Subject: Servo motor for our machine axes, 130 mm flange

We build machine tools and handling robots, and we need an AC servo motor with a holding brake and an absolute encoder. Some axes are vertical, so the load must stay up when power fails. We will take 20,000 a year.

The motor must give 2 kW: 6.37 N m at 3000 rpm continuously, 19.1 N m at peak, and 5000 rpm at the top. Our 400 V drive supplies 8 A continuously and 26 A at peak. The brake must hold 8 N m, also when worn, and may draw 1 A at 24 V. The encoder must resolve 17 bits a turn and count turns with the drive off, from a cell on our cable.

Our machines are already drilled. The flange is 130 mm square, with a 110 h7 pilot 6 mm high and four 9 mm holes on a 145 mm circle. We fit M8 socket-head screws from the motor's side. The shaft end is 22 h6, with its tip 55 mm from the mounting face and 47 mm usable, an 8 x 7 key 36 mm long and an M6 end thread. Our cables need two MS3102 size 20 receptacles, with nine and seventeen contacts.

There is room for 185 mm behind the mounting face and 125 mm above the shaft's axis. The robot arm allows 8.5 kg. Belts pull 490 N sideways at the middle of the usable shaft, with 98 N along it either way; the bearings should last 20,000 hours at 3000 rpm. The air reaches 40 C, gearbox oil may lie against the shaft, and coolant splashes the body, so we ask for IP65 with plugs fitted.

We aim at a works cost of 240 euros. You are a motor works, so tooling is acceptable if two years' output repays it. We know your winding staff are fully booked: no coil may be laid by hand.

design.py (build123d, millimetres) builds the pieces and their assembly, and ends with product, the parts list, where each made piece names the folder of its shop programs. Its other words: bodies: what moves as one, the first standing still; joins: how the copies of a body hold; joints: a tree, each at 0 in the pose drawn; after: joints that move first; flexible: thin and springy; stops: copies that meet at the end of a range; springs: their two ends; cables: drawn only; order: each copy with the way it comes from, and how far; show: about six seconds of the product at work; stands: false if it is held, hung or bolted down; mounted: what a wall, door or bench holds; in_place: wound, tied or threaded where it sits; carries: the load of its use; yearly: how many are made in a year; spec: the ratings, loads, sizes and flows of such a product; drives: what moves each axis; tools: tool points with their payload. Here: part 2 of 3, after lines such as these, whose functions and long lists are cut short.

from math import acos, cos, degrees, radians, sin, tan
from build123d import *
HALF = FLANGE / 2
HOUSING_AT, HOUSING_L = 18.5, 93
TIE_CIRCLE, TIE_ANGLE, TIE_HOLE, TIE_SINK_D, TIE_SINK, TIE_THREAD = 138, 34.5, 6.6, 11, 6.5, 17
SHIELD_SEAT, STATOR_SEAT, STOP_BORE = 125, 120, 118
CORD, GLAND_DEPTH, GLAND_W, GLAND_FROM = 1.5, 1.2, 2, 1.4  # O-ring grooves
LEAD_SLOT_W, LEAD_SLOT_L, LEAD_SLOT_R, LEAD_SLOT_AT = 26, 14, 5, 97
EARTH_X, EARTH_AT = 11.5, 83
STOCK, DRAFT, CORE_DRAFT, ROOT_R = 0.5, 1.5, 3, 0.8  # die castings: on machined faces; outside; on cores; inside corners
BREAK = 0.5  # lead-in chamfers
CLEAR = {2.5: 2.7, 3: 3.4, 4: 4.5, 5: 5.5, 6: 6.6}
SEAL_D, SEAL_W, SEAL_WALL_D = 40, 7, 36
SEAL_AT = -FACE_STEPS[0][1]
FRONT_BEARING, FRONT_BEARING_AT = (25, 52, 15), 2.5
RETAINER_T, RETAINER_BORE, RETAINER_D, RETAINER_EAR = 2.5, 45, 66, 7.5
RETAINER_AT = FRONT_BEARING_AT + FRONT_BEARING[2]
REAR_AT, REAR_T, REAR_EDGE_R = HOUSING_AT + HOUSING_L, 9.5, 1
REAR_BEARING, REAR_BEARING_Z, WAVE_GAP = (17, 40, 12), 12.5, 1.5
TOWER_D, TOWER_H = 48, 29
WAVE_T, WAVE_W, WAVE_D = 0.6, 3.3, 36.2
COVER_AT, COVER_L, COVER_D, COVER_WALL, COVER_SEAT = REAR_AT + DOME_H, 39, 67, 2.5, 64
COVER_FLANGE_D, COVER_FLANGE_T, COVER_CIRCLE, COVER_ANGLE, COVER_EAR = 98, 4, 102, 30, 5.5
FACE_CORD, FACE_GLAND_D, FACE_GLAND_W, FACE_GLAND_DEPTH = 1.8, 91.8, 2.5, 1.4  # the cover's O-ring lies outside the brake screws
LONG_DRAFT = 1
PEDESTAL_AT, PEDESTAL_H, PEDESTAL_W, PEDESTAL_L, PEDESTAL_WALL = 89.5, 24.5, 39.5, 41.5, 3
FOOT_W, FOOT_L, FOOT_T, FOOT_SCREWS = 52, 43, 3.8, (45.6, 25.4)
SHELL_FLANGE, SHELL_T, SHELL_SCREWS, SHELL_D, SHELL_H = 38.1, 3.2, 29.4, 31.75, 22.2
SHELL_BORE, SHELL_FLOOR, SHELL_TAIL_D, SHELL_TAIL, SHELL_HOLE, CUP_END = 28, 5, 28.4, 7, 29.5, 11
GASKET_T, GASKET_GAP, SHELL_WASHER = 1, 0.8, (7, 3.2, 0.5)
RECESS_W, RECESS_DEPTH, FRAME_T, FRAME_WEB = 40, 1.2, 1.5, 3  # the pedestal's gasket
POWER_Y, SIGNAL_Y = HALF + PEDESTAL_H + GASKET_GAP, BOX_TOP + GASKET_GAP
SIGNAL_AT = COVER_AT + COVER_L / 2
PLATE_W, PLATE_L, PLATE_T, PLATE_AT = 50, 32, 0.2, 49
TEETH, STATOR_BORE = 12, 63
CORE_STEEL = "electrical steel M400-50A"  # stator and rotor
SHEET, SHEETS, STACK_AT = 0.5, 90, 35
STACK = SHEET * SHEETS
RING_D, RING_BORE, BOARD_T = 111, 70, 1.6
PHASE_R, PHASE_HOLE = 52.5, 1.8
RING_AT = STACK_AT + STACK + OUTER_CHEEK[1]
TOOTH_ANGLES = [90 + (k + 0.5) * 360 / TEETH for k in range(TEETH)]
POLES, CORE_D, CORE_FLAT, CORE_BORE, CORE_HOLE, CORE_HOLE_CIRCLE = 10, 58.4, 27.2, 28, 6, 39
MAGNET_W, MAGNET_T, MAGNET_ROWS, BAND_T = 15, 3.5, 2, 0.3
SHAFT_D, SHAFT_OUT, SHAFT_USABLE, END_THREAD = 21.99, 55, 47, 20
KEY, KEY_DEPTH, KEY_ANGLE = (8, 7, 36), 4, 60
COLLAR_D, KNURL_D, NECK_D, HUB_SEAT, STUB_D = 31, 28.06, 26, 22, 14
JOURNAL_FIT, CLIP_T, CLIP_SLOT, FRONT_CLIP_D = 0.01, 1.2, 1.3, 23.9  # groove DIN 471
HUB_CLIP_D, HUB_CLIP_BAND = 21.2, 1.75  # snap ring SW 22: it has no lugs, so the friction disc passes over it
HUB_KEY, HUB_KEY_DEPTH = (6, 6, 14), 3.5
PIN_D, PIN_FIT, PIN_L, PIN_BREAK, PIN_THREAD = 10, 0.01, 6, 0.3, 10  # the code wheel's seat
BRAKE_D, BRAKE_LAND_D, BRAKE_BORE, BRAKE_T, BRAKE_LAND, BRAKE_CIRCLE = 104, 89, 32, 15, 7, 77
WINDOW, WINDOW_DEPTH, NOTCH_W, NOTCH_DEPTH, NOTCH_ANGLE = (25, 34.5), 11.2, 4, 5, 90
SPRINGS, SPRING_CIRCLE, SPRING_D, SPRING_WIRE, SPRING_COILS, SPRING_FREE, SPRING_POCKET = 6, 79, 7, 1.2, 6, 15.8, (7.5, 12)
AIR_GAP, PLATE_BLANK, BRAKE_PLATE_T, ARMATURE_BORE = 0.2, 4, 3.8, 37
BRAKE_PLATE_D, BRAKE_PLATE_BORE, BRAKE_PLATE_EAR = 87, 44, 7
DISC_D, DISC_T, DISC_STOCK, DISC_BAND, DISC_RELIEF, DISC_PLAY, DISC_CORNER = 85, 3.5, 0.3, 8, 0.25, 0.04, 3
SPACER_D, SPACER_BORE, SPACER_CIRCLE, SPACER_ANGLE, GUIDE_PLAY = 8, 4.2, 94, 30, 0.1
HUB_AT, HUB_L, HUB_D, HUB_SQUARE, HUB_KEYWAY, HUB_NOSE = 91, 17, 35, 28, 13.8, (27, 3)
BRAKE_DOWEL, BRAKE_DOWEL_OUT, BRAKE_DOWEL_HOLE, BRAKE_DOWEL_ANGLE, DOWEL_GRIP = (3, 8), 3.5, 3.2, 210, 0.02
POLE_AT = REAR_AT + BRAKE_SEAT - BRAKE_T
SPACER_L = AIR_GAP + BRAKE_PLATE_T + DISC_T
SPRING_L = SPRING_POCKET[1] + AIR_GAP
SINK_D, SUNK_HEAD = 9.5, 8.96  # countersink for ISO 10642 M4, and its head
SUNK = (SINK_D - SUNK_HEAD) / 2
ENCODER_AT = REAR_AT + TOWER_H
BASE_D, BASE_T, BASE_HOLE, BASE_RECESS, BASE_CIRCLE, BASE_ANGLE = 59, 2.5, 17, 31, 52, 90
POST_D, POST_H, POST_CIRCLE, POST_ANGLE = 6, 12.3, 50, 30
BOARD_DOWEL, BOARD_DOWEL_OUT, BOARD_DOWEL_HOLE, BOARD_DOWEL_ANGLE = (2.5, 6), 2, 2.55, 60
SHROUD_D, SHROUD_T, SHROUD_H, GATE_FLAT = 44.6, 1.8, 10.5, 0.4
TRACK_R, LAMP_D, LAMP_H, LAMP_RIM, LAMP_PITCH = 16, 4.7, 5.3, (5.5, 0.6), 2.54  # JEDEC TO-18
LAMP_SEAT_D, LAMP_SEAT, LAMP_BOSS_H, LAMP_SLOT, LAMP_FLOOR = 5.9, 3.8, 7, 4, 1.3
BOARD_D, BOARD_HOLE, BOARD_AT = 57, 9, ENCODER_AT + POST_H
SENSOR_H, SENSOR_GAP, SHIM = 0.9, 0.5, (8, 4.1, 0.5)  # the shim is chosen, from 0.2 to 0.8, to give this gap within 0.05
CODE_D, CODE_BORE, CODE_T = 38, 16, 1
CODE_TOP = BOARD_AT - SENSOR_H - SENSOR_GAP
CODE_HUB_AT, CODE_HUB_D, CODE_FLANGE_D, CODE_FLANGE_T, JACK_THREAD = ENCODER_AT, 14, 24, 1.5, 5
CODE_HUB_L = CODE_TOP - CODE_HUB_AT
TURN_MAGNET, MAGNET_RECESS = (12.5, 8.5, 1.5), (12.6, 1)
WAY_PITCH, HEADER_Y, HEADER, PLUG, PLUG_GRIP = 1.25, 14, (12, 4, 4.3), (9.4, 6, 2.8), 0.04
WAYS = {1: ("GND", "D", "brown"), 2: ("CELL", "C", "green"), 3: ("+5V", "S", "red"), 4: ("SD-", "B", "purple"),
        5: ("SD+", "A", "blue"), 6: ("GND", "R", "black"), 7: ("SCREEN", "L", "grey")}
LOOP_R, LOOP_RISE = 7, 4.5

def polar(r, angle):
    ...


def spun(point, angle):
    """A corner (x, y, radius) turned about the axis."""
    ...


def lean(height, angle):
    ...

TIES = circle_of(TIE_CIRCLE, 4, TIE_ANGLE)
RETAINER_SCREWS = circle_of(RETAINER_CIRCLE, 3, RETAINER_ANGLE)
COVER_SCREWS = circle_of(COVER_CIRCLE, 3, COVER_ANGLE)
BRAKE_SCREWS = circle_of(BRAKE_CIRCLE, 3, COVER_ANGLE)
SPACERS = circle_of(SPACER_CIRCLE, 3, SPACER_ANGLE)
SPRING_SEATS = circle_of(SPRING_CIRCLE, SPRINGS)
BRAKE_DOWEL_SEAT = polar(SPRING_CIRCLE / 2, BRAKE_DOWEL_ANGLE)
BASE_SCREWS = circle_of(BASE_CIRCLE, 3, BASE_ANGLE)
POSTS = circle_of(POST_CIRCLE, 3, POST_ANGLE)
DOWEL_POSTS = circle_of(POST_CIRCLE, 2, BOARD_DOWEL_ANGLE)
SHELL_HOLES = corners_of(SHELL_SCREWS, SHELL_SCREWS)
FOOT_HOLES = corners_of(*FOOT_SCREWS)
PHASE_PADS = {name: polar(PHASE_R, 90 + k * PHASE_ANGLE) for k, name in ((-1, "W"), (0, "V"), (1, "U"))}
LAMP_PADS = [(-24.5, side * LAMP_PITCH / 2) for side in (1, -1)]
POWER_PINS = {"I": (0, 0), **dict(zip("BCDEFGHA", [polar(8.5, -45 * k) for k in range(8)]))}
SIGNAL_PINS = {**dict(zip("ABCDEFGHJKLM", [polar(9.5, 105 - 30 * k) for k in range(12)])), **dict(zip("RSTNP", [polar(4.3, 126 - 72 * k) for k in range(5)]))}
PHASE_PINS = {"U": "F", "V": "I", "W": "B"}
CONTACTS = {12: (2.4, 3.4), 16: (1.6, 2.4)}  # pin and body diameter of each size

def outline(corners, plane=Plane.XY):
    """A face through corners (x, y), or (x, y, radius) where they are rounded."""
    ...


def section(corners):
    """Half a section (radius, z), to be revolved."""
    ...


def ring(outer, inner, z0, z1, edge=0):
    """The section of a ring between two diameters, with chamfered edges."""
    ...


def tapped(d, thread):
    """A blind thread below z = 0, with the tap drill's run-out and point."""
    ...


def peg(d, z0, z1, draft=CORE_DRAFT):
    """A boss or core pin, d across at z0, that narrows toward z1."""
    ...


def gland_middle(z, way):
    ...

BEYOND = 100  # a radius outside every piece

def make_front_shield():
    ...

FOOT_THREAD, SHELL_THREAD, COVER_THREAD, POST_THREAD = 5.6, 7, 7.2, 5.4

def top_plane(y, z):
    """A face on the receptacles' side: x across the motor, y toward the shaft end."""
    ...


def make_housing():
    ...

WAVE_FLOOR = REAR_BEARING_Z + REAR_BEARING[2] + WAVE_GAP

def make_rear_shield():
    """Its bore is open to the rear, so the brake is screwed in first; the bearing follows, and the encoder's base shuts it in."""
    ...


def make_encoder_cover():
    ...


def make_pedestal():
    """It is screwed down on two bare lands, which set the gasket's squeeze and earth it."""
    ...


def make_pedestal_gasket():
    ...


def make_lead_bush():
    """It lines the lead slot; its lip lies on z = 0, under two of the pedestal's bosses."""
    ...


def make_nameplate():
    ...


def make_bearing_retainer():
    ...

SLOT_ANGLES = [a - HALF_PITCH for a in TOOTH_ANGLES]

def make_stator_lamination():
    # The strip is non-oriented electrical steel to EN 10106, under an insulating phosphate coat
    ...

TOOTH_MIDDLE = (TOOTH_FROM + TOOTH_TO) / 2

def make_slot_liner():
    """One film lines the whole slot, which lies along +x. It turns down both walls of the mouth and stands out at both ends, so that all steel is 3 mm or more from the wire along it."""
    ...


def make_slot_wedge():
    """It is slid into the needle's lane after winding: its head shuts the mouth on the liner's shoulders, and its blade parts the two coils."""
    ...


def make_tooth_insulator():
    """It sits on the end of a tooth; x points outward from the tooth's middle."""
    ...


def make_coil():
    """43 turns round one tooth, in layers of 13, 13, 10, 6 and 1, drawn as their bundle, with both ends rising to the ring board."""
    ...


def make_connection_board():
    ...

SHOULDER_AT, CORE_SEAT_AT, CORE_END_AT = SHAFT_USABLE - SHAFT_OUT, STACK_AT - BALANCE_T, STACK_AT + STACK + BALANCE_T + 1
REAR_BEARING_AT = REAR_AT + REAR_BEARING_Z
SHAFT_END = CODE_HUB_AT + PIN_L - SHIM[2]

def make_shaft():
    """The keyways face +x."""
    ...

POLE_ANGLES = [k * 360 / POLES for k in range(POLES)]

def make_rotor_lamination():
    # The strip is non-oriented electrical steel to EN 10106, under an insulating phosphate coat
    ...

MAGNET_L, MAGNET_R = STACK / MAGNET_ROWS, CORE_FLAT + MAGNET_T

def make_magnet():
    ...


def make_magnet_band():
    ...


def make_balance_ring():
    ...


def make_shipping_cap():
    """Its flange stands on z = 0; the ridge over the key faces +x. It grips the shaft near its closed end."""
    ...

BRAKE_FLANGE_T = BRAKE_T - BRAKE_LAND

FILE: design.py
BRAKE_OUTSIDE = [(BRAKE_D / 2 - BREAK, 0), (BRAKE_D / 2, BREAK), (BRAKE_D / 2, BRAKE_FLANGE_T - BREAK), (BRAKE_D / 2 - BREAK, BRAKE_FLANGE_T),
                 (BRAKE_LAND_D / 2, BRAKE_FLANGE_T), (BRAKE_LAND_D / 2, BRAKE_T - BREAK), (BRAKE_LAND_D / 2 - BREAK, BRAKE_T)]


def make_brake_body():
    """The pole face is z = 0; the land at the back is the pilot."""
    bore = BRAKE_BORE / 2
    with BuildPart() as body:
        revolve(section([*BRAKE_OUTSIDE, (bore + BREAK, BRAKE_T), (bore, BRAKE_T - BREAK), (bore, BREAK), (bore + BREAK, 0)]), Axis.Z)
        revolve(section(ring(2 * WINDOW[1], 2 * WINDOW[0], 0, WINDOW_DEPTH)), Axis.Z, mode=Mode.SUBTRACT)
        with BuildSketch():
            with PolarLocations((WINDOW[1] + BRAKE_D / 2) / 2, 1, NOTCH_ANGLE):
                Rectangle(BRAKE_D / 2 - WINDOW[1] + 4, NOTCH_W)
        extrude(amount=NOTCH_DEPTH, mode=Mode.SUBTRACT)
        with Locations(SPRING_SEATS):
            Hole(SPRING_POCKET[0] / 2, SPRING_POCKET[1])
        with Locations(SPACERS + BRAKE_SCREWS):
            Hole(4 / 2)
        with Locations(BRAKE_DOWEL_SEAT):
            Hole((BRAKE_DOWEL[0] - DOWEL_GRIP) / 2)
    return body.part


def make_brake_coil():
    """750 turns of 0.315 mm self-bonding wire, 31 ohm, taped."""
    with BuildPart() as coil:
        revolve(section([(r, z, 0.8) for r, z in ring(2 * WINDOW[1] - 0.3, 2 * WINDOW[0] + 0.3, 0, WINDOW_DEPTH - 0.7)]), Axis.Z)
    return coil.part


def guide_notch(angle):
    w, r, out = SPACER_D / 2 + GUIDE_PLAY, SPACER_CIRCLE / 2, BRAKE_D / 2 + 4
    return [spun(c, angle) for c in ((r - w - 0.2, -w, w - 0.1), (out, -w, 2), (out, w, 2), (r - w - 0.2, w, w - 0.1))]


GUIDE_ANGLES = [SPACER_ANGLE + a for a in (0, 120, 240)]


def make_armature():
    with BuildPart() as armature:
        with BuildSketch():
            Circle(BRAKE_D / 2)
            Circle(ARMATURE_BORE / 2, mode=Mode.SUBTRACT)
            add([outline(guide_notch(a)) for a in GUIDE_ANGLES], mode=Mode.SUBTRACT)
        extrude(amount=BRAKE_PLATE_T)
    return armature.part


def brake_plate_corners():
    """A round plate drawn out to an ear at each spacer; the leads pass between the ears."""
    r = BRAKE_PLATE_D / 2
    side = degrees(acos((r - BRAKE_PLATE_EAR) / (SPACER_CIRCLE / 2)))
    return [(*polar(r / cos(radians(turn - side)), a + turn), radius) for a in GUIDE_ANGLES for turn, radius in ((0, BRAKE_PLATE_EAR), (60, r))]


def make_brake_plate():
    """The friction face is z = 0."""
    with BuildPart() as plate:
        extrude(outline(brake_plate_corners()), amount=BRAKE_PLATE_T, dir=(0, 0, 1))
        Hole(BRAKE_PLATE_BORE / 2)
        with Locations([(x, y, BRAKE_PLATE_T) for x, y in SPACERS]):
            CounterSinkHole(CLEAR[4] / 2, SINK_D / 2, counter_sink_angle=90)
    return plate.part


def make_brake_spacer():
    """Spacers are ground in sets, in steps of 0.02; the set is chosen for the measured armature and disc, to give the air gap within 0.02."""
    with BuildPart() as spacer:
        revolve(section(ring(SPACER_D, SPACER_BORE, 0, SPACER_L)), Axis.Z)
    return spacer.part


def make_brake_spring():
    with BuildPart() as spring:
        revolve(section(ring(SPRING_D, SPRING_D - 2 * SPRING_WIRE, 0, SPRING_L)), Axis.Z)
    return spring.part


DISC_SQUARE = HUB_SQUARE + 2 * DISC_PLAY


def pressed_friction_disc():
    """The web is sunk on both sides, so that only the band at the rim bears."""
    r, band, low, high = DISC_D / 2, DISC_D / 2 - DISC_BAND, -DISC_STOCK, DISC_T + DISC_STOCK
    with BuildPart() as blank:
        revolve(section([(0, DISC_RELIEF), (band - 0.5, DISC_RELIEF), (band + 0.5, low), (r, low), (r - lean(high - low, LONG_DRAFT), high),
                         (band + 0.5, high), (band - 0.5, DISC_T - DISC_RELIEF), (0, DISC_T - DISC_RELIEF)]), Axis.Z)
        with BuildSketch(Plane.XY.offset(high)):
            RectangleRounded(DISC_SQUARE - 2 * DISC_STOCK, DISC_SQUARE - 2 * DISC_STOCK, DISC_CORNER)
        extrude(amount=low - high, taper=LONG_DRAFT, mode=Mode.SUBTRACT)
    return blank.part


def make_friction_disc():
    """Both faces are turned, and the square is milled to a close fit on the hub."""
    with BuildPart() as disc:
        add(pressed_friction_disc())
        split(bisect_by=Plane.XY, keep=Keep.TOP)
        split(bisect_by=Plane.XY.offset(DISC_T), keep=Keep.BOTTOM)
        with BuildSketch():
            RectangleRounded(DISC_SQUARE, DISC_SQUARE, DISC_CORNER)
        extrude(amount=DISC_T, mode=Mode.SUBTRACT)
    return disc.part


HUB_OUTSIDE = [(HUB_NOSE[0] / 2, HUB_L), (HUB_D / 2, HUB_L - HUB_NOSE[1]), (HUB_D / 2, BREAK), (HUB_D / 2 - BREAK, 0)]


def make_brake_hub():
    """Its nose is narrower than the square, and centres the disc as the rear end goes on."""
    bore = HUB_SEAT / 2
    with BuildPart() as hub:
        revolve(section([*HUB_OUTSIDE, (bore + BREAK, 0), (bore, BREAK), (bore, HUB_L - BREAK), (bore + BREAK, HUB_L)]), Axis.Z)
        Box(HUB_SQUARE, HUB_SQUARE, 2 * HUB_L, rotation=(0, 0, 45), mode=Mode.INTERSECT)
        Box(HUB_KEYWAY, HUB_KEY[0] + 0.02, 2 * HUB_L, align=(Align.MIN, Align.CENTER, Align.CENTER), mode=Mode.SUBTRACT)
    return hub.part


# ---------------------------------------------------------------- encoder

BASE_PILOT_R, BASE_PILOT_L = REAR_BEARING[1] / 2 - 0.025, TOWER_H - WAVE_FLOOR
BASE_PILOT = [(BASE_PILOT_R - PIN_BREAK, -BASE_PILOT_L), (BASE_PILOT_R, PIN_BREAK - BASE_PILOT_L), (BASE_PILOT_R, 0)]
DOWEL_DEPTH, DOWEL_DRILL, DOWEL_DRILL_DEPTH = BOARD_DOWEL[1] - BOARD_DOWEL_OUT, BOARD_DOWEL[0] - 0.2, BOARD_DOWEL[1] - BOARD_DOWEL_OUT + 1


def cast_encoder_base():
    r, shroud, recess, tip = BASE_D / 2, SHROUD_D / 2, BASE_RECESS / 2, -BASE_PILOT_L - STOCK
    with BuildPart() as casting:
        revolve(section([(BASE_HOLE / 2, -STOCK), (recess, -STOCK, 0.8), (recess + 0.3, tip), (BASE_PILOT_R + 0.3, tip), (BASE_PILOT_R + STOCK, -STOCK), (r, -STOCK), (r - 0.15, BASE_T),
                         (shroud + 0.2, BASE_T, 0.5), (shroud - 0.2, SHROUD_H), (shroud - SHROUD_T + 0.1, SHROUD_H), (shroud - SHROUD_T - 0.4, BASE_T, 0.8),
                         (BASE_HOLE / 2 + 0.3, BASE_T)]), Axis.Z)
        split(bisect_by=top_plane(GATE_FLAT - r, 0), keep=Keep.TOP)
        with Locations(POSTS + DOWEL_POSTS):
            add(peg(POST_D + 1.4, 1, POST_H + STOCK, 2))
        with Locations((-TRACK_R, 0)):
            add(peg(LAMP_SEAT_D + 4.6, 1, LAMP_BOSS_H))
    return casting.part


def make_encoder_base():
    """Its turned pilot stands in the rear bearing's own bore and backs the wave washer; two dowels place the board."""
    reamed, drilled = (BOARD_DOWEL[0] - DOWEL_GRIP) / 2, DOWEL_DRILL / 2
    with BuildPart() as base:
        add(cast_encoder_base())
        split(bisect_by=Plane.XY.offset(-BASE_PILOT_L), keep=Keep.TOP)
        revolve(section([*BASE_PILOT, (BEYOND, 0), (BEYOND, -BASE_PILOT_L)]), Axis.Z, mode=Mode.SUBTRACT)
        split(bisect_by=Plane.XY.offset(POST_H), keep=Keep.BOTTOM)
        # The lamp stands on its rim; its leads bend under it, into a slot that also takes its tab.
        with BuildSketch(Plane.XY.offset(LAMP_SEAT)):
            with Locations((-TRACK_R, 0)):
                Circle(LAMP_SEAT_D / 2)
        with BuildSketch(Plane.XY.offset(LAMP_FLOOR)):
            with Locations((-TRACK_R - BASE_D / 4, 0)):
                SlotCenterToCenter(BASE_D / 2, LAMP_SLOT)
        extrude(amount=POST_H, mode=Mode.SUBTRACT)
        with Locations(BASE_SCREWS):
            Hole(CLEAR[3] / 2)
        with Locations([(x, y, POST_H) for x, y in POSTS]):
            add(tapped(2.5, POST_THREAD), mode=Mode.SUBTRACT)
        seat = revolve(section([(0, 0), (reamed, 0), (reamed, -DOWEL_DEPTH), (drilled, -DOWEL_DEPTH), (drilled, -DOWEL_DRILL_DEPTH),
                                (0, -DOWEL_DRILL_DEPTH - lean(drilled, 31))]), Axis.Z, mode=Mode.PRIVATE)
        with Locations([(x, y, POST_H) for x, y in DOWEL_POSTS]):
            add(seat, mode=Mode.SUBTRACT)
    return base.part


CODE_SEAT = CODE_HUB_L - CODE_T
CODE_HUB_OUTSIDE = [(CODE_HUB_D / 2, 0), (CODE_HUB_D / 2, CODE_SEAT - CODE_FLANGE_T), (CODE_FLANGE_D / 2, CODE_SEAT - CODE_FLANGE_T),
                    (CODE_FLANGE_D / 2, CODE_SEAT), (CODE_BORE / 2 - 0.03, CODE_SEAT), (CODE_BORE / 2 - 0.03, CODE_HUB_L)]
CODE_HUB_INSIDE = [(PIN_D / 2 + PIN_BREAK, 0), (PIN_D / 2, PIN_BREAK), (PIN_D / 2, PIN_L), (JACK_THREAD / 2, PIN_L)]


def make_encoder_hub():
    """It slips on the shaft's ground pin, and an M4 screw at 1.5 N m clamps its web on the shim. The hole is tapped M5, for a screw that draws it off."""
    recess, floor = MAGNET_RECESS[0] / 2, CODE_HUB_L - MAGNET_RECESS[1]
    with BuildPart() as hub:
        revolve(section([*CODE_HUB_OUTSIDE, (recess, CODE_HUB_L), (recess, floor), (JACK_THREAD / 2, floor), *CODE_HUB_INSIDE[::-1]]), Axis.Z)
    return hub.part


def make_encoder_board():
    with BuildPart() as board:
        with BuildSketch():
            Circle(BOARD_D / 2)
            Circle(BOARD_HOLE / 2, mode=Mode.SUBTRACT)
            with Locations(POSTS):
                Circle(CLEAR[2.5] / 2, mode=Mode.SUBTRACT)
            with Locations(DOWEL_POSTS):
                Circle(BOARD_DOWEL_HOLE / 2, mode=Mode.SUBTRACT)
        extrude(amount=BOARD_T)
    return board.part


# ---------------------------------------------------------------- bought parts

def plain_ring(outer, inner, height, edge=0):
    with BuildPart() as part:
        revolve(section(ring(outer, inner, 0, height, edge)), Axis.Z)
    return part.part


def make_code_disc():
    with BuildPart() as disc:
        revolve(section(ring(CODE_D, CODE_BORE, 0, CODE_T, 0.15)), Axis.Z)
    return disc.part


def make_turn_magnet():
    return plain_ring(*TURN_MAGNET)


def make_lamp():
    """Its leads leave the base at z = 0; the tab on its rim points to -x."""
    rim, rim_t = LAMP_RIM[0] / 2, LAMP_RIM[1]
    with BuildPart() as lamp:
        revolve(section([(0, 0), (rim, 0), (rim, rim_t), (LAMP_D / 2, rim_t), (LAMP_D / 2, LAMP_H, 1.5), (0, LAMP_H)]), Axis.Z)
        Box(rim + 1, 1, rim_t / 2, align=(Align.MAX, Align.CENTER, Align.MIN))
    return lamp.part


def dowel(d, length):
    with BuildPart() as pin:
        revolve(section([(0, 0), (0.4 * d, 0), (d / 2, 0.1 * d), (d / 2, length - 0.1 * d), (0.4 * d, length), (0, length)]), Axis.Z)
    return pin.part


def make_header():
    """Side entry; it opens toward +y."""
    with BuildPart() as header:
        Box(*HEADER, align=(Align.CENTER, Align.CENTER, Align.MIN))
        with Locations((0, 1 - HEADER[1] / 2, HEADER[2] / 2)):
            Box(PLUG[0] - PLUG_GRIP, PLUG[1], PLUG[2] - PLUG_GRIP, align=(Align.CENTER, Align.MIN, Align.CENTER), mode=Mode.SUBTRACT)
    return header.part


def make_plug():
    with BuildPart() as plug:
        Box(*PLUG, align=(Align.CENTER, Align.MIN, Align.CENTER))
        with Locations((0, PLUG[1], 0)):
            Box(PLUG[0] + 1.2, 2, PLUG[2] + 1, align=(Align.CENTER, Align.MAX, Align.CENTER))
    return plug.part


def bearing_ring(size, outer):
    """The outer ring carries balls and seals, which run in the inner ring's track."""
    bore, d, width = size
    land, middle, race = (bore + 0.32 * (d - bore)) / 2, width / 2, d / 2 - 3.5
    track = [(land, middle - 2.2), (land - 1, middle - 1.2), (land - 1, middle + 1.2), (land, middle + 2.2)]
    with BuildPart() as part:
        if outer:
            revolve(section([(land + 0.03, 0.3), (race, 0.3), (race, 0), (d / 2, 0, 0.8), (d / 2, width, 0.8), (race, width), (race, width - 0.3), (land + 0.03, width - 0.3),
                             *[(r + 0.03, z) for r, z in track[::-1]]]), Axis.Z)
        else:
            revolve(section([(bore / 2, 0, 0.8), (land, 0), *track, (land, width), (bore / 2, width, 0.8)]), Axis.Z)
    return part.part


def make_front_inner_ring():
    return bearing_ring(FRONT_BEARING, False)


def make_front_outer_ring():
    return bearing_ring(FRONT_BEARING, True)


def make_rear_inner_ring():
    return bearing_ring(REAR_BEARING, False)


def make_rear_outer_ring():
    return bearing_ring(REAR_BEARING, True)


def make_wave_washer():
    """Three waves of 105 N/mm, squeezed 1.4 from their free height: 146 N, against the 98 N of rated thrust. It is drawn 0.1 into the ring and into the encoder's base."""
    r, width, t, count = WAVE_D / 2, WAVE_W, WAVE_T, 36
    rise = (WAVE_GAP + 0.2 - t) / 2
    with BuildPart() as washer:
        for k in range(count // 3 + 1):
            angle = 360 * k / count
            with BuildSketch(Plane((*polar(r, angle), rise * cos(radians(3 * angle))), x_dir=(*polar(1, angle), 0), z_dir=(*polar(1, angle + 90), 0))):
                Rectangle(width, t)
        wave = loft()
        with Locations(Rot(0, 0, 120), Rot(0, 0, 240)):
            add(wave)
    return washer.part


def make_oil_seal():
    """Its closed back is z = 0. It is fitted back first, so that its greased lip points out, toward the machine's oil."""
    bore, r = FRONT_BEARING[0] / 2, SEAL_D / 2
    with BuildPart() as seal:
        revolve(section([(bore + 0.3, 0), (r + 0.1, 0, 0.4), (r + 0.1, SEAL_W - 1), (r - 0.5, SEAL_W), (r - 1.8, SEAL_W), (r - 1.8, 2, 0.5), (bore + 2.4, 2, 0.5),
                         (bore + 2.4, SEAL_W - 1, 0.6), (bore + 0.8, SEAL_W - 1), (bore - 0.2, SEAL_W - 2.2), (bore + 0.9, 2)]), Axis.Z)
    return seal.part


def o_ring(bore, thickness):
    with BuildPart() as cord:
        Torus((bore + thickness) / 2, thickness / 2)
    return cord.part


def circlip(groove, band):
    with BuildPart() as clip:
        with BuildSketch():
            with Locations((-band / 4, 0)):
                Circle(groove / 2 + band * 0.75)
            with Locations((groove / 2 + 1.7, 0)):
                RectangleRounded(5, 10, 1.8)
            with Locations((groove / 2 + 2.1, 2.9), (groove / 2 + 2.1, -2.9)):
                Circle(1, mode=Mode.SUBTRACT)
            Circle(groove / 2, mode=Mode.SUBTRACT)
            Rectangle(groove, 1.6, align=(Align.MIN, Align.CENTER), mode=Mode.SUBTRACT)
        extrude(amount=CLIP_T)
    return clip.part


def make_hub_circlip():
    with BuildPart() as clip:
        revolve(section(ring(HUB_CLIP_D + 2 * HUB_CLIP_BAND, HUB_CLIP_D, 0, CLIP_T)), Axis.Z)
        Box(HUB_CLIP_D, 3, 4 * CLIP_T, align=(Align.MIN, Align.CENTER, Align.CENTER), mode=Mode.SUBTRACT)
    return clip.part


def key(size, square_end):
    """DIN 6885: it lies on x = 0, from z = 0 to its length."""
    width, height, length = size
    with BuildPart() as bar:
        with BuildSketch(Plane.YZ):
            with Locations((0, length / 2)):
                SlotOverall(length, width, rotation=90)
            if square_end:
                Rectangle(width, length / 2, align=(Align.CENTER, Align.MIN))
        extrude(amount=height)
        chamfer(bar.edges().group_by(Axis.X)[0] + bar.edges().group_by(Axis.X)[-1], 0.3)
    return bar.part


def shank(d, length):
    return [(0, -length), (0.39 * d, -length), (d / 2, 0.11 * d - length)]


def cap_screw(d, length):
    head, socket = {3: (5.5, 2.5), 4: (7, 3), 6: (10, 5)}[d]
    with BuildPart() as screw:
        revolve(section([*shank(d, length), (d / 2, 0), (head / 2, 0), (head / 2, 0.9 * d), (0.45 * head, d), (0, d)]), Axis.Z)
        with BuildSketch(Plane.XY.offset(d)):
            RegularPolygon(socket / 2, 6, major_radius=False)
        extrude(amount=-0.55 * d, mode=Mode.SUBTRACT)
    return screw.part


def pan_screw(d, length):
    head, height = {2.5: (5, 2.1), 3: (5.6, 2.4), 4: (8, 3.1), 5: (9.5, 3.7)}[d]
    with BuildPart() as screw:
        revolve(section([*shank(d, length), (d / 2, 0), (head / 2, 0), (head / 2, height, 0.55 * height), (0, height)]), Axis.Z)
        with BuildSketch(Plane.XY.offset(height)):
            Rectangle(d, d / 5)
            Rectangle(d / 5, d)
        extrude(amount=-0.6 * height, mode=Mode.SUBTRACT)
    return screw.part


def sunk_screw(d, length):
    with BuildPart() as screw:
        revolve(section([*shank(d, length), (d / 2, (d - SUNK_HEAD) / 2), (SUNK_HEAD / 2, 0), (0, 0)]), Axis.Z)
        with BuildSketch():
            RegularPolygon(1.25, 6, major_radius=False)
        extrude(amount=-1.8, mode=Mode.SUBTRACT)
    return screw.part


def contact_size(name, pins):
    return 12 if pins is POWER_PINS and name in PHASE_PINS.values() else 16


def receptacle(pins):
    """Shell and insert; the flange stands on z = 0."""
    r, pitch = SHELL_D / 2, 25.4 / 18
    thread = [c for k in range(9) for z in [SHELL_H - 1.8 - (9 - k) * pitch] for c in ((r, z + 0.2), (r - 0.6, z + pitch / 2), (r, z + pitch - 0.2))]
    with BuildPart() as shell:
        with BuildSketch():
            RectangleRounded(SHELL_FLANGE, SHELL_FLANGE, 4)
        extrude(amount=SHELL_T)
        revolve(section([(0, -SHELL_TAIL), (SHELL_TAIL_D / 2, -SHELL_TAIL), (SHELL_TAIL_D / 2, 0), (r, 0), *thread, (r, SHELL_H - 0.7), (r - 0.7, SHELL_H),
                         (SHELL_BORE / 2, SHELL_H), (SHELL_BORE / 2, SHELL_FLOOR), (0, SHELL_FLOOR)]), Axis.Z)
        with Locations((0, -SHELL_BORE / 2, SHELL_FLOOR)):
            Box(2, 2.4, SHELL_H - SHELL_FLOOR - 2, align=(Align.CENTER, Align.CENTER, Align.MIN))
        with Locations(SHELL_HOLES):
            Hole(3.2 / 2)
        for name, (x, y) in pins.items():
            with Locations((x, -y)):
                Hole(CONTACTS[contact_size(name, pins)][1] / 2)
    return shell.part


def contact(size):
    pin, body = (d / 2 for d in CONTACTS[size])
    with BuildPart() as part:
        revolve(section([(0, 3 - CUP_END), (body - 0.35, 3 - CUP_END), (body - 0.35, -CUP_END), (body, -CUP_END), (body, SHELL_FLOOR), (pin, SHELL_FLOOR),
                         (pin, SHELL_H - 4, pin * 0.8), (0, SHELL_H - 4)]), Axis.Z)
    return part.part


def make_shell_gasket():
    with BuildPart() as gasket:
        with BuildSketch():
            RectangleRounded(SHELL_FLANGE, SHELL_FLANGE, 4)
            Circle(SHELL_HOLE / 2, mode=Mode.SUBTRACT)
            with Locations(SHELL_HOLES):
                Circle(3.2 / 2, mode=Mode.SUBTRACT)
        extrude(amount=GASKET_T)
    return gasket.part


LUG_T, LUG_REACH, LUG_BARREL, LOCK_T = 0.8, 9.5, 3.6, 0.7


def make_earth_lug():
    with BuildPart() as lug:
        with BuildSketch():
            Circle(4)
            Rectangle(6, 2.4, align=(Align.MAX, Align.CENTER))
            Circle(4.3 / 2, mode=Mode.SUBTRACT)
        extrude(amount=LUG_T)
        with BuildSketch(Plane.YZ.offset(-LUG_REACH)):
            with Locations((0, LUG_BARREL / 2 + 0.1)):
                Circle(LUG_BARREL / 2)
                Circle(1.05, mode=Mode.SUBTRACT)
        extrude(amount=LUG_REACH - 4.8)
    return lug.part


# ---------------------------------------------------------------- placing

MOTOR = Location(Plane((0, 0, HALF), x_dir=(0, 1, 0), z_dir=(1, 0, 0)))
OVER = Rot(180, 0, 0)


def at(z, xy=(0, 0), angle=0):
    return MOTOR * Pos(*xy, z) * Rot(0, 0, angle)


def radial(z, r, angle):
    return at(z, polar(r, angle), angle)


def on_top(y, z, xy=(0, 0)):
    """On the receptacles' side; xy is across the motor and toward its rear."""
    return MOTOR * Location(top_plane(y, z)) * Pos(xy[0], -xy[1])


def pin_places(pins, y, z, size):
    return [on_top(y, z, xy) for name, xy in pins.items() if contact_size(name, pins) == size]


HEADER_AT = BOARD_AT + BOARD_T
PLUG_Y = HEADER_Y + 1 - HEADER[1] / 2
ARMATURE_AT = POLE_AT - AIR_GAP - BRAKE_PLATE_T
SHELLS = [(POWER_Y, PEDESTAL_AT), (SIGNAL_Y, SIGNAL_AT)]

if __name__ == "__main__":
    stator_sheet, rotor_sheet, liner, insulator, coil = make_stator_lamination(), make_rotor_lamination(), make_slot_liner(), make_tooth_insulator(), make_coil()
    magnet, balance_ring, spacer, spring, shell_gasket = make_magnet(), make_balance_ring(), make_brake_spacer(), make_brake_spring(), make_shell_gasket()
    tie_screw, cover_screw, shell_screw, foot_screw = cap_screw(6, 25), cap_screw(4, 10), cap_screw(3, 10), cap_screw(3, 8)
    retainer_screw, base_screw, board_screw = pan_screw(5, 10), pan_screw(3, 8), pan_screw(2.5, 6)
    plate_screw, brake_screw, large_contact, small_contact = sunk_screw(4, 16), sunk_screw(4, 12), contact(12), contact(16)
    shield_ring, wedge, board_dowel, shell_washer = o_ring(SHIELD_SEAT - 2 * GLAND_DEPTH, CORD), make_slot_wedge(), dowel(*BOARD_DOWEL), plain_ring(*SHELL_WASHER)
    assembly = Compound(children=[
        at(HOUSING_AT) * make_housing(),  # Housing-1
        at(0) * make_front_shield(),  # Front shield-1
        at(REAR_AT) * make_rear_shield(),  # Rear shield-1
        at(COVER_AT) * make_encoder_cover(),  # Encoder cover-1
        on_top(HALF, PEDESTAL_AT) * make_pedestal(),  # Pedestal-1
        on_top(HALF + (RECESS_DEPTH - FRAME_T) / 2, PEDESTAL_AT) * make_pedestal_gasket(),  # Pedestal gasket-1
        on_top(HALF, LEAD_SLOT_AT) * make_lead_bush(),  # Lead bush-1
        on_top(HALF, PLATE_AT) * make_nameplate(),  # Nameplate-1
        *[at(TIE_SINK, xy) * OVER * tie_screw for xy in TIES],  # Shield screw
        *[at(REAR_AT + REAR_T, xy) * tie_screw for xy in TIES],  # Shield screw
        *[at(COVER_AT + COVER_FLANGE_T, xy) * cover_screw for xy in COVER_SCREWS],  # Cover screw

        *[on_top(HALF + FOOT_T, PEDESTAL_AT, xy) * foot_screw for xy in FOOT_HOLES],  # Pedestal screw
        *[at(gland_middle(z, way)) * shield_ring for z, way in ((HOUSING_AT, 1), (REAR_AT, -1))],  # Shield O-ring
        at(COVER_AT - FACE_GLAND_DEPTH / 2) * o_ring(FACE_GLAND_D - FACE_CORD, FACE_CORD),  # Cover O-ring-1
        at(SEAL_AT + SEAL_W) * OVER * make_oil_seal(),  # Oil seal-1
        at(FRONT_BEARING_AT) * make_front_outer_ring(),  # Front bearing outer ring-1
        at(FRONT_BEARING_AT) * make_front_inner_ring(),  # Front bearing inner ring-1
        at(RETAINER_AT) * make_bearing_retainer(),  # Bearing retainer-1
        *[at(RETAINER_AT + RETAINER_T, xy) * retainer_screw for xy in RETAINER_SCREWS],  # Retainer screw
        at(REAR_BEARING_AT) * make_rear_outer_ring(),  # Rear bearing outer ring-1
        at(REAR_BEARING_AT) * make_rear_inner_ring(),  # Rear bearing inner ring-1
        at(REAR_BEARING_AT + REAR_BEARING[2] / 2) * o_ring(REAR_BEARING[1], CORD),  # Bearing O-ring-1
        at(REAR_AT + WAVE_FLOOR - WAVE_GAP / 2) * make_wave_washer(),  # Wave washer-1
        *[at(STACK_AT + k * SHEET) * stator_sheet for k in range(SHEETS)],  # Stator lamination
        *[at(STACK_AT, angle=a) * liner for a in SLOT_ANGLES],  # Slot liner
        *[at(STACK_AT, angle=a) * wedge for a in SLOT_ANGLES],  # Slot wedge
        *[radial(STACK_AT, TOOTH_MIDDLE, a) * OVER * insulator for a in TOOTH_ANGLES],  # Tooth insulator
        *[radial(STACK_AT + STACK, TOOTH_MIDDLE, a) * insulator for a in TOOTH_ANGLES],  # Tooth insulator
        *[radial(STACK_AT + STACK / 2, TOOTH_MIDDLE, a) * coil for a in TOOTH_ANGLES],  # Coil
        at(RING_AT) * make_connection_board(),  # Connection board-1
        at(0, angle=KEY_ANGLE) * make_shaft(),  # Shaft-1
        *[at(STACK_AT + k * SHEET, angle=KEY_ANGLE) * rotor_sheet for k in range(SHEETS)],  # Rotor lamination
        *[radial(STACK_AT + k * MAGNET_L, CORE_FLAT, KEY_ANGLE + a) * magnet for k in range(MAGNET_ROWS) for a in POLE_ANGLES],  # Magnet
        at(STACK_AT) * make_magnet_band(),  # Magnet band-1
        *[at(z) * balance_ring for z in (CORE_SEAT_AT, STACK_AT + STACK)],  # Balance ring
        at(FRONT_BEARING_AT - CLIP_T) * circlip(FRONT_CLIP_D, 3),  # Bearing circlip-1
        radial(-SHAFT_OUT, round(SHAFT_D) / 2 - KEY_DEPTH, KEY_ANGLE) * key(KEY, True),  # Shaft key-1
        at(SHOULDER_AT, angle=KEY_ANGLE) * OVER * make_shipping_cap(),  # Shipping cap-1
        radial(HUB_AT + (HUB_L - HUB_KEY[2]) / 2, HUB_SEAT / 2 - HUB_KEY_DEPTH, KEY_ANGLE) * key(HUB_KEY, False),  # Hub key-1
        at(HUB_AT, angle=KEY_ANGLE) * make_brake_hub(),  # Brake hub-1
        at(HUB_AT + HUB_L) * make_hub_circlip(),  # Hub circlip-1
        at(POLE_AT) * make_brake_body(),  # Brake body-1
        at(POLE_AT + BRAKE_T + BRAKE_DOWEL_OUT - BRAKE_DOWEL[1], BRAKE_DOWEL_SEAT) * dowel(*BRAKE_DOWEL),  # Brake dowel-1
        at(POLE_AT + 0.7) * make_brake_coil(),  # Brake coil-1
        *[at(POLE_AT - AIR_GAP, xy) * spring for xy in SPRING_SEATS],  # Brake spring
        *[at(POLE_AT - SPACER_L, xy) * spacer for xy in SPACERS],  # Brake spacer
        at(ARMATURE_AT) * make_armature(),  # Armature-1
        at(POLE_AT - SPACER_L, angle=KEY_ANGLE + 45) * make_friction_disc(),  # Friction disc-1
        at(POLE_AT - SPACER_L, angle=2 * SPACER_ANGLE) * OVER * make_brake_plate(),  # Brake plate-1
        *[at(POLE_AT - SPACER_L - BRAKE_PLATE_T + SUNK, xy) * OVER * plate_screw for xy in SPACERS],  # Plate screw
        *[at(COVER_AT - SUNK, xy) * brake_screw for xy in BRAKE_SCREWS],  # Brake screw
        at(ENCODER_AT) * make_encoder_base(),  # Encoder base-1
        *[at(ENCODER_AT + BASE_T, xy) * base_screw for xy in BASE_SCREWS],  # Base screw
        *[at(BOARD_AT - DOWEL_DEPTH, xy) * board_dowel for xy in DOWEL_POSTS],  # Board dowel
        at(ENCODER_AT + LAMP_SEAT, (-TRACK_R, 0)) * make_lamp(),  # Encoder LED-1
        at(SHAFT_END) * plain_ring(*SHIM),  # Hub shim-1
        at(CODE_HUB_AT) * make_encoder_hub(),  # Encoder hub-1
        at(CODE_TOP - CODE_T) * make_code_disc(),  # Code disc-1
        at(CODE_TOP - MAGNET_RECESS[1]) * make_turn_magnet(),  # Turn magnet-1
        at(CODE_TOP - MAGNET_RECESS[1]) * cap_screw(4, 12),  # Hub screw-1
        at(BOARD_AT) * make_encoder_board(),  # Encoder board-1
        *[at(HEADER_AT, xy) * board_screw for xy in POSTS],  # Board screw
        at(HEADER_AT, (0, HEADER_Y)) * make_header(),  # Encoder header-1
        at(HEADER_AT + HEADER[2] / 2, (0, PLUG_Y)) * make_plug(),  # Encoder plug-1
        on_top(HALF, EARTH_AT, (EARTH_X, 0)) * make_earth_lug(),  # Earth lug-1
        on_top(HALF + LUG_T, EARTH_AT, (EARTH_X, 0)) * plain_ring(8, 4.3, LOCK_T),  # Earth washer-1
        on_top(HALF + LUG_T + LOCK_T, EARTH_AT, (EARTH_X, 0)) * pan_screw(4, 8),  # Earth screw-1
        on_top(POWER_Y, PEDESTAL_AT) * receptacle(POWER_PINS),  # Power receptacle-1
        on_top(SIGNAL_Y, SIGNAL_AT) * receptacle(SIGNAL_PINS),  # Encoder receptacle-1
        *[place * large_contact for place in pin_places(POWER_PINS, POWER_Y, PEDESTAL_AT, 12)],  # Phase contact
        *[place * small_contact for place in pin_places(POWER_PINS, POWER_Y, PEDESTAL_AT, 16)],  # Power contact
        *[place * small_contact for place in pin_places(SIGNAL_PINS, SIGNAL_Y, SIGNAL_AT, 16)],  # Encoder contact
        *[on_top(y - (GASKET_GAP + GASKET_T) / 2, z) * shell_gasket for y, z in SHELLS],  # Receptacle gasket
        *[on_top(y + SHELL_T, z, xy) * shell_washer for y, z in SHELLS for xy in SHELL_HOLES],  # Receptacle washer
        *[on_top(y + SHELL_T + SHELL_WASHER[2], z, xy) * shell_screw for y, z in SHELLS for xy in SHELL_HOLES],  # Receptacle screw
    ])


def names(piece, first, last):
    return [f"{piece}-{k}" for k in range(first, last + 1)]


def made(folder, material, finish, **more):
    return {"folder": folder, "material": material, "finish": finish, **more}


def put(copies, way, travel):
    return {"put": [copies] if isinstance(copies, str) else copies, "from": way, "travel": travel}


def lead(d, colour, *points):
    """A wire through (x, y, z, direction) in the motor's own axes."""
    return {"d": d, "finish": f"{colour} plastic", "through": [["frame", [z, x, y + HALF], [w, u, v]] for x, y, z, (u, v, w) in points]}


def cup(pins, name, y, z):
    return pins[name][0], y - CUP_END, z + pins[name][1], (0, 1, 0)


def phase_lead(phase, colour):
    """It bends off the board toward the slot, and rises through the bush under its own contact."""
    pad, end = PHASE_PADS[phase], cup(POWER_PINS, PHASE_PINS[phase], POWER_Y, PEDESTAL_AT)
    face, bend, side = RING_AT + BOARD_T, 7, -1 if pad[0] > 0 else 1
    across = [(pad[0] + side * bend, pad[1] + 2, face + bend, (side, 0.3, 0))] if phase != "V" else []
    return lead(2.2, colour, (*pad, face, (0, 0, 1)), *across, (end[0], PHASE_R + bend, face + bend, (0, 1, 0)), end)


def brake_lead(pin, side):
    """It leaves by the notch, passes over the armature, and rises through the bush behind the phase leads."""
    x, rim, z, bend = side * 0.8, BRAKE_D / 2, POLE_AT + NOTCH_DEPTH / 2, 4
    return lead(1.3, "yellow" if side > 0 else "blue", (x, WINDOW[1], z, (0, 1, 0)), (x, rim - 0.5, z, (0, 1, 0)), (x - 1.5, rim - 0.5 + bend, z - bend - 0.5, (-0.3, 0, -1)),
                (x - 4, rim + 2 * bend, LEAD_SLOT_AT + 4.5, (0, 1, 0)), cup(POWER_PINS, pin, POWER_Y, PEDESTAL_AT))


def signal_lead(way):
    """One turn behind the board is slack enough to plug in with the cover held beside it."""
    _, pin, colour = WAYS[way]
    x, y, z = ((len(WAYS) + 1) / 2 - way) * WAY_PITCH, PLUG_Y + PLUG[1], HEADER_AT + HEADER[2] / 2
    r, high = 2 * LOOP_R - x, z + LOOP_RISE
    return lead(0.9, colour, (x, y, z, (0, 1, 0)), (LOOP_R, y + LOOP_R - x, z, (1, 0, 0)), (r, y, z + 1, (0, -1, 0.15)), (r, 0, high - 1, (0, -1, 0.1)), (0, -r, high, (-1, 0, 0)),
                (-r, 0, high, (0, 1, 0)), (x, BOARD_D / 2, high, (0, 1, -0.2)), cup(SIGNAL_PINS, pin, SIGNAL_Y, SIGNAL_AT))


def lamp_lead(pad, colour):
    """The lamp's own lead bends under the can; in the slot it is soldered, under a sleeve, to 30 mm of PTFE wire of 0.05 mm2, which rises to the board."""
    base, bend, y, out = ENCODER_AT + LAMP_SEAT, 1.9, pad[1], -BOARD_D / 2 - 1.1
    low = base - bend
    return lead(0.6, colour, (-TRACK_R, y, base, (0, 0, -1)), (-TRACK_R - bend, y, low, (-1, 0, 0)), (out + 3, y, low, (-1, 0, 0)), (out, y, low + 3, (0, 0, 1)), (out, y, HEADER_AT, (0, 0, 1)),
                ((out + pad[0]) / 2, y, HEADER_AT + (pad[0] - out) / 2, (1, 0, 0)), (*pad, HEADER_AT, (0, 0, -1)))


FRONT, REAR, ABOVE = [-1, 0, 0], [1, 0, 0], [0, 0, 1]
STATOR_SHEETS, ROTOR_SHEETS, MAGNETS = names("Stator lamination", 1, SHEETS), names("Rotor lamination", 1, SHEETS), names("Magnet", 1, POLES * MAGNET_ROWS)
POWER_SOCKET = "receptacle MS3102 shell 20, insert 20-18P with rear-release crimp contacts, 500 V, 23 A on size 12 contacts"
SIGNAL_SOCKET = "receptacle MS3102A20-29P"
BLACK = "#1c1c1e paint"

product = {
    "name": "AC servo motor, 130 mm flange, 2 kW, with brake and absolute encoder",
    "yearly": 20000,
    "pieces": {
        "Housing": made("housing", "aluminium 6063-T6", BLACK),
        "Front shield": made("front_shield", "aluminium A380", BLACK),
        "Rear shield": made("rear_shield", "aluminium A380", BLACK),
        "Encoder cover": made("encoder_cover", "aluminium A380", BLACK),
        "Pedestal": made("pedestal", "aluminium A380", BLACK),
        "Pedestal gasket": made("pedestal_gasket", "rubber NBR", "black rubber"),
        "Lead bush": made("lead_bush", "silicone", "#b5432f rubber"),
        "Nameplate": made("nameplate", "PET", "#d8dadd plastic"),
        "Bearing retainer": made("bearing_retainer", "steel DC01", "zinc steel"),
        "Stator lamination": made("stator_lamination", CORE_STEEL, "steel"),
        "Slot liner": made("slot_liner", "PET", "#efe9d6 plastic"),
        "Slot wedge": made("slot_wedge", "PBT-GF30 V0", "white plastic"),
        "Tooth insulator": made("tooth_insulator", "PBT-GF30 V0", "white plastic"),
        "Connection board": made("connection_board", "FR4", "green plastic"),
        "Shaft": made("shaft", "steel C45", "steel"),
        "Rotor lamination": made("rotor_lamination", CORE_STEEL, "steel"),
        "Balance ring": made("balance_ring", "aluminium 6061-T6", "aluminium"),
        "Shipping cap": made("shipping_cap", "LDPE", "#0a8fd6 plastic"),
        "Brake body": made("brake_body", "mild steel S235", "zinc steel"),
        "Brake spring": made("brake_spring", "spring steel", "steel"),
        "Brake spacer": made("brake_spacer", "free-cutting steel 11SMnPb30", "blackened steel"),
        "Armature": made("armature", "mild steel S235", "steel"),
        "Brake plate": made("brake_plate", "mild steel S235", "steel"),
        "Friction disc": made("friction_disc", "bakelite", "#5a4632 plastic"),
        "Brake hub": made("brake_hub", "steel C45", "blackened steel"),
        "Encoder base": made("encoder_base", "aluminium A380", "aluminium"),
        "Encoder hub": made("encoder_hub", "aluminium 6061-T6", "aluminium"),
        "Encoder board": made("encoder_board", "FR4", "green plastic"),
        # The maker buys wire and tape, and winds the coils and the band; each is drawn as its bundle
        "Coil": {"bought": "enamelled copper winding wire 1.18 mm, grade 2, 6.1 m, 7.1 A", "material": "copper", "finish": "copper", "grams": 60},
        "Brake coil": {"bought": "self-bonding copper winding wire 0.315 mm, 140 m, wound for 24 V 18.5 W", "material": "copper", "finish": "copper", "grams": 100},
        "Magnet": {"bought": "NdFeB loaf magnet N42SH 22.5 x 15 x 3.5, nickel plated", "finish": "nickel", "grams": 8},
        "Magnet band": {"bought": "resin-impregnated glass banding tape 0.3 mm", "finish": "#c9bf8f plastic", "grams": 5},
        # Both bearings are sealed and greased for life, with C3 clearance; balls, cage and seals are drawn with the outer ring
        "Front bearing outer ring": {"bought": "BEARING 6205"},
        "Front bearing inner ring": {"bought": "BEARING 6205"},
        "Rear bearing outer ring": {"bought": "BEARING 6203"},
        "Rear bearing inner ring": {"bought": "BEARING 6203"},
        "Wave washer": {"bought": "wave spring washer for a 40 mm bearing, three waves, 0.6 thick, 2.9 free, 146 N at 1.5", "material": "spring steel", "finish": "blackened steel", "flexible": True},
        "Oil seal": {"bought": "shaft seal DIN 3760 AS 25 x 40 x 7 NBR", "material": "rubber NBR", "finish": "black rubber", "grams": 8},
        "Shield O-ring": {"bought": "ORING 122x1.5", "material": "rubber NBR"},
        "Cover O-ring": {"bought": "ORING 90x1.8", "material": "rubber NBR"},
        "Bearing O-ring": {"bought": "ORING 40x1.5", "material": "rubber NBR"},
        "Bearing circlip": {"bought": "circlip DIN 471 for a 25 shaft", "material": "spring steel", "finish": "blackened steel", "flexible": True},
        "Hub circlip": {"bought": "flat snap ring SW 22, without lugs, for a 22 shaft", "material": "spring steel", "finish": "blackened steel", "flexible": True},
        "Shaft key": {"bought": "parallel key DIN 6885 AB 8 x 7 x 36", "material": "steel C45", "finish": "steel"},
        "Hub key": {"bought": "parallel key DIN 6885 A 6 x 6 x 14", "material": "steel C45", "finish": "steel"},
        "Brake dowel": {"bought": "ISO2338 3x8"},
        "Board dowel": {"bought": "ISO2338 2.5x6"},
        "Hub shim": {"bought": "shim washer DIN 988 4 x 8 x 0.5", "material": "spring steel", "finish": "steel"},
        "Code disc": {"bought": "chrome-on-glass code disc 38 x 16 x 1, 17-bit nonius tracks", "material": "glass", "finish": "clear", "grams": 2.3},
        "Turn magnet": {"bought": "sintered NdFeB ring magnet N35SH 12.5 x 8.5 x 1.5, two poles across its diameter, nickel plated", "finish": "nickel", "grams": 0.7},
        "Encoder LED": {"bought": "collimated infrared emitter 850 nm, TO-18 can, 20 mA, 0.03 W", "finish": "gold", "grams": 0.3},
        "Encoder header": {"bought": "JST GH header SM07B-GHS-TB, 7 ways, 1 A", "material": "PA6", "finish": "#e8e0c8 plastic", "grams": 0.3},
        "Encoder plug": {"bought": "JST GH plug GHR-07V-S, 7 ways, 1 A", "material": "PA6", "finish": "white plastic", "grams": 0.2},
        "Earth lug": {"bought": "ring terminal DIN 46234 for M4, 1.5 mm2", "material": "copper", "finish": "tin"},
        "Earth washer": {"bought": "serrated lock washer DIN 6798 A 4.3", "material": "spring steel", "finish": "zinc steel"},
        "Power receptacle": {"bought": POWER_SOCKET, "finish": "#232326 paint", "grams": 36},
        "Phase contact": {"bought": POWER_SOCKET, "material": "brass C360", "finish": "silver"},
        "Power contact": {"bought": POWER_SOCKET, "material": "brass C360", "finish": "silver"},
        "Encoder receptacle": {"bought": SIGNAL_SOCKET, "finish": "#232326 paint", "grams": 36},
        "Encoder contact": {"bought": SIGNAL_SOCKET, "material": "brass C360", "finish": "silver"},
        "Receptacle gasket": {"bought": "flange gasket for MS3102 shell 20, 1 mm NBR", "material": "rubber NBR", "finish": "black rubber"},
        # Every screw but the earth screw is set with threadlocker, which no join lists
        "Shield screw": {"bought": "ISO4762 M6x25", "finish": "blackened steel"},
        "Cover screw": {"bought": "ISO4762 M4x10", "finish": "blackened steel"},
        "Hub screw": {"bought": "ISO4762 M4x12", "material": "stainless steel 316", "finish": "stainless steel"},  # A4-70 is not magnetic, so it does not lead the brake's stray flux from the shaft to the turn latches
        "Pedestal screw": {"bought": "ISO4762 M3x8", "finish": "blackened steel"},
        "Receptacle screw": {"bought": "ISO4762 M3x10", "finish": "blackened steel"},
        "Receptacle washer": {"bought": "ISO7089 M3", "finish": "blackened steel"},  # each comes captive on its screw
        "Retainer screw": {"bought": "ISO7045 M5x10", "finish": "blackened steel"},
        "Earth screw": {"bought": "ISO7045 M4x8"},
        "Base screw": {"bought": "ISO7045 M3x8"},
        "Board screw": {"bought": "ISO7045 M2.5x6"},
        "Plate screw": {"bought": "ISO10642 M4x16"},
        "Brake screw": {"bought": "ISO10642 M4x12"},
    },
    "bodies": {
        "frame": ["Housing-1"],
        "rotor": ["Shaft-1", *ROTOR_SHEETS, *MAGNETS, "Magnet band-1", "Balance ring-1", "Balance ring-2", "Front bearing inner ring-1", "Rear bearing inner ring-1",
                  "Bearing circlip-1", "Shaft key-1", "Shipping cap-1", "Hub key-1", "Brake hub-1", "Hub circlip-1", "Friction disc-1",
                  "Hub shim-1", "Encoder hub-1", "Code disc-1", "Turn magnet-1", "Hub screw-1"],
        "armature": ["Armature-1"],
    },
    "joins": [
        # The stator sheets are bonded into a pack, which is shrunk into the housing; varnish fixes what lies on the teeth.
        *[[a, b, "glue"] for a, b in zip(STATOR_SHEETS, STATOR_SHEETS[1:])],
        *[[sheet, "Housing-1", "press"] for sheet in STATOR_SHEETS],
        *[[f"Tooth insulator-{k + 1}", STATOR_SHEETS[-(k // TEETH)], "glue"] for k in range(2 * TEETH)],
        *[[f"{piece}-{k + 1}", f"Coil-{k + 1}", "glue"] for piece in ("Slot liner", "Slot wedge") for k in range(TEETH)],
        *[[f"Coil-{k + 1}", f"Tooth insulator-{k + 1}", "glue"] for k in range(TEETH)],
        *[[f"Coil-{k + 1}", "Connection board-1", "solder"] for k in range(TEETH)],
        # The rotor sheets are bonded into a pack too, which is pressed on the knurl in one stroke.
        *[[a, b, "glue"] for a, b in zip(ROTOR_SHEETS, ROTOR_SHEETS[1:])],
        *[[sheet, "Shaft-1", "press"] for sheet in ROTOR_SHEETS],
        # Each magnet is bonded along its whole length; one sheet is named for each
        *[[name, ROTOR_SHEETS[(2 * (k // POLES) + 1) * SHEETS // (2 * MAGNET_ROWS)], "glue"] for k, name in enumerate(MAGNETS)],
        *[["Magnet band-1", name, "glue"] for name in MAGNETS],
        # Keys sit tight in P9 keyways, and are drawn size on size
        *[[name, "Shaft-1", "press"] for name in ("Balance ring-1", "Balance ring-2", "Front bearing inner ring-1", "Rear bearing inner ring-1", "Shaft key-1", "Hub key-1", "Shipping cap-1")],
        ["Front bearing outer ring-1", "Front shield-1", "press"],
        ["Oil seal-1", "Front shield-1", "press"],
        ["Brake dowel-1", "Brake body-1", "press"],
        *[[name, "Encoder base-1", "press"] for name in names("Board dowel", 1, 2)],
        ["Lead bush-1", "Housing-1", "press"],
        ["Brake coil-1", "Brake body-1", "glue"],
        ["Code disc-1", "Encoder hub-1", "glue"],
        ["Turn magnet-1", "Encoder hub-1", "glue"],
        ["Encoder LED-1", "Encoder base-1", "glue"],
        ["Encoder header-1", "Encoder board-1", "solder"],
        ["Encoder plug-1", "Encoder header-1", "press"],  # it latches
        ["Nameplate-1", "Housing-1", "glue"],
    ],
    "joints": [
        {"name": "shaft", "type": "hinge", "on": "frame", "moves": "rotor", "at": [0, 0, HALF], "axis": REAR, "after": {"brake": AIR_GAP}},
        {"name": "brake", "type": "slide", "on": "frame", "moves": "armature", "at": [ARMATURE_AT, 0, HALF], "axis": REAR, "range": [0, AIR_GAP]},
    ],
    "stops": [
        {"joint": "brake", "at": 0, "between": ["Armature-1", "Friction disc-1"]},
        {"joint": "brake", "at": AIR_GAP, "between": ["Armature-1", "Brake body-1"]},
    ],
    # Six springs of 65 N clamp both faces of the disc at a mean radius of 38.6 mm: 13.5 N m at the lining's friction of 0.45, and still 8.4 at 0.28.
    # The brake coil lifts the armature: 250 ampere-turns are needed when new. Hot and at 21.6 V it gives 390, which pull in across 0.35, so the disc may wear 0.15.
    # The closed brake has 0.7 degrees of backlash in all, from the disc's square and the armature's notches.
    "springs": [{"copy": f"Brake spring-{k + 1}", "from": ["armature", [POLE_AT - AIR_GAP, x, y + HALF]], "to": ["frame", [POLE_AT + SPRING_POCKET[1], x, y + HALF]]}
                for k, (x, y) in enumerate(SPRING_SEATS)],
    # 172 turns a phase give 6.37 N m at 7.1 A or less, hot or cold. The peak of 19.1 N m takes 21.3 A cold, and 23.3 A with the magnets at 110 C.
    # A phase has 0.38 ohm cold; 5000 rpm at rated current takes 340 V.
    "drives": [{"joint": "shaft", "by": ["Coil-1", "Magnet-1"], "rated": 6.37, "peak": 19.1, "speed": 30000, "brake": True}],
    "tools": [{"on": "Shaft-1", "at": [SHAFT_USABLE / 2 - SHAFT_OUT, 0, HALF], "payload_kg": 50}],
    # Rails, all from the servo drive in its cabinet, which holds the fuses and the overload trip:
    #   400 V three-phase, 7.1 A rated, 21.3 A peak: contacts F, I, B, three leads of 1.5 mm2, ring board, four coils a phase in star
    #   protective earth: contact E, a lead of 1.5 mm2, ring lug on its own screw in the housing
    #   24 V, 0.77 A, from the drive's brake relay: contacts G and H, two leads of 0.5 mm2, brake coil; a stop cuts it and the brake closes
    #   5 V, 0.1 A: contacts S and R, plug, encoder board, which feeds the LED; RS-485 on A and B; screen on L
    #   3.6 V, 20 uA, from the cell on the cable: contacts C and D, plug, turn counter; a transistor cuts the cell off while the 5 V is on
    # Phase, earth and brake leads come with their pins crimped on; these click into the keyed power receptacle, and a release tool frees them for service.
    # They have 60 mm to spare for that, folded in the pedestal; they are drawn without it
    "cables": [
        phase_lead("U", "red"), phase_lead("V", "white"), phase_lead("W", "black"),
        lead(2, "#9ab820", (EARTH_X - LUG_REACH, HALF + LUG_BARREL / 2 + 0.1, EARTH_AT, (-1, 0, 0)), cup(POWER_PINS, "E", POWER_Y, PEDESTAL_AT)),
        brake_lead("G", 1), brake_lead("H", -1),
        *[signal_lead(way) for way in WAYS],
        lamp_lead(LAMP_PADS[0], "orange"), lamp_lead(LAMP_PADS[1], "white"),
    ],
    "order": [
        {"group": "stator", "steps": [
            {"put": STATOR_SHEETS[:1]},
            *[put(sheet, REAR, 10) for sheet in STATOR_SHEETS[1:]],
            put(names("Slot liner", 1, TEETH), REAR, 55),
            put(names("Tooth insulator", 1, TEETH), FRONT, 15),
            put(names("Tooth insulator", TEETH + 1, 2 * TEETH), REAR, 15),
            {"put": names("Coil", 1, TEETH), "in_place": "wound"},  # by a needle, from the bore
            put(names("Slot wedge", 1, TEETH), REAR, 65),
            put("Connection board-1", REAR, 15)]},
        # The sheets are stacked on two pins through their pilot holes, which line up the magnet seats, and glued under pressure.
        {"group": "core", "steps": [{"put": ROTOR_SHEETS[:1]}, *[put(sheet, REAR, 10) for sheet in ROTOR_SHEETS[1:]]]},
        {"group": "rotor", "steps": [
            {"put": ["Shaft-1"]},
            put("Balance ring-1", REAR, 125),
            put("@core", REAR, 120),
            put("Balance ring-2", REAR, 75),
            *[put(MAGNETS[k * POLES:(k + 1) * POLES], REAR, 125) for k in range(MAGNET_ROWS)],
            {"put": ["Magnet band-1"], "in_place": "wound"},
            put("Hub key-1", [0, *polar(1, KEY_ANGLE)], 35),
            put("Brake hub-1", REAR, 65),
            put("Hub circlip-1", REAR, 50),
            put("Bearing retainer-1", FRONT, 85),
            put(["Front bearing inner ring-1", "Front bearing outer ring-1"], FRONT, 80),
            put("Bearing circlip-1", FRONT, 65),
            put("Front shield-1", FRONT, 90),
            put(names("Retainer screw", 1, 3), REAR, 150),
            put("Shield O-ring-1", REAR, 135)]},
        {"group": "brake", "steps": [
            {"put": ["Brake body-1"]},
            put("Brake dowel-1", REAR, 15),
            put("Brake coil-1", FRONT, 20),
            put(names("Brake spring", 1, SPRINGS), FRONT, 20),
            put(names("Brake spacer", 1, 3), FRONT, 15),
            put("Armature-1", FRONT, 15),
            put("Friction disc-1", FRONT, 15),
            put("Brake plate-1", FRONT, 15),
            put(names("Plate screw", 1, 3), FRONT, 25)]},
        # The brake goes into the rear shield on the bench, on its pilot and dowel.
        {"group": "rear end", "steps": [
            {"put": ["Rear shield-1"]},
            put("Shield O-ring-2", FRONT, 15),
            put("Bearing O-ring-1", REAR, 20),
            put("@brake", FRONT, 30),
            put(names("Brake screw", 1, 3), REAR, 40),
            put("Cover O-ring-1", REAR, 20)]},
        {"group": "base", "steps": [{"put": ["Encoder base-1"]}, put(names("Board dowel", 1, 2), REAR, 10), put("Encoder LED-1", REAR, 15)]},
        # The disc's tracks are centred on the hub's bore under a microscope, within 0.005, while the glue sets.
        {"group": "code wheel", "steps": [{"put": ["Encoder hub-1"]}, put("Code disc-1", REAR, 10), put("Turn magnet-1", REAR, 10), put("Hub shim-1", FRONT, 15)]},
        {"group": "board", "steps": [{"put": ["Encoder board-1"]}, put("Encoder header-1", REAR, 10)]},
        # The encoder's leads and plug are wired to their receptacle on the bench, and go through the port with it.
        {"group": "cover", "steps": [
            {"put": ["Encoder cover-1"]},
            put("Receptacle gasket-2", ABOVE, 15),
            put(["Encoder receptacle-1", *names("Encoder contact", 1, len(SIGNAL_PINS))], ABOVE, 25),
            put(names("Receptacle washer", 5, 8), ABOVE, 25),
            put(names("Receptacle screw", 5, 8), ABOVE, 35)]},
        {"group": "case", "steps": [
            {"put": ["Housing-1"]},
            put("@stator", FRONT, 85),  # a mandrel holds it by its slots, with the leads under the housing's slot
            put("Lead bush-1", ABOVE, 15)]},
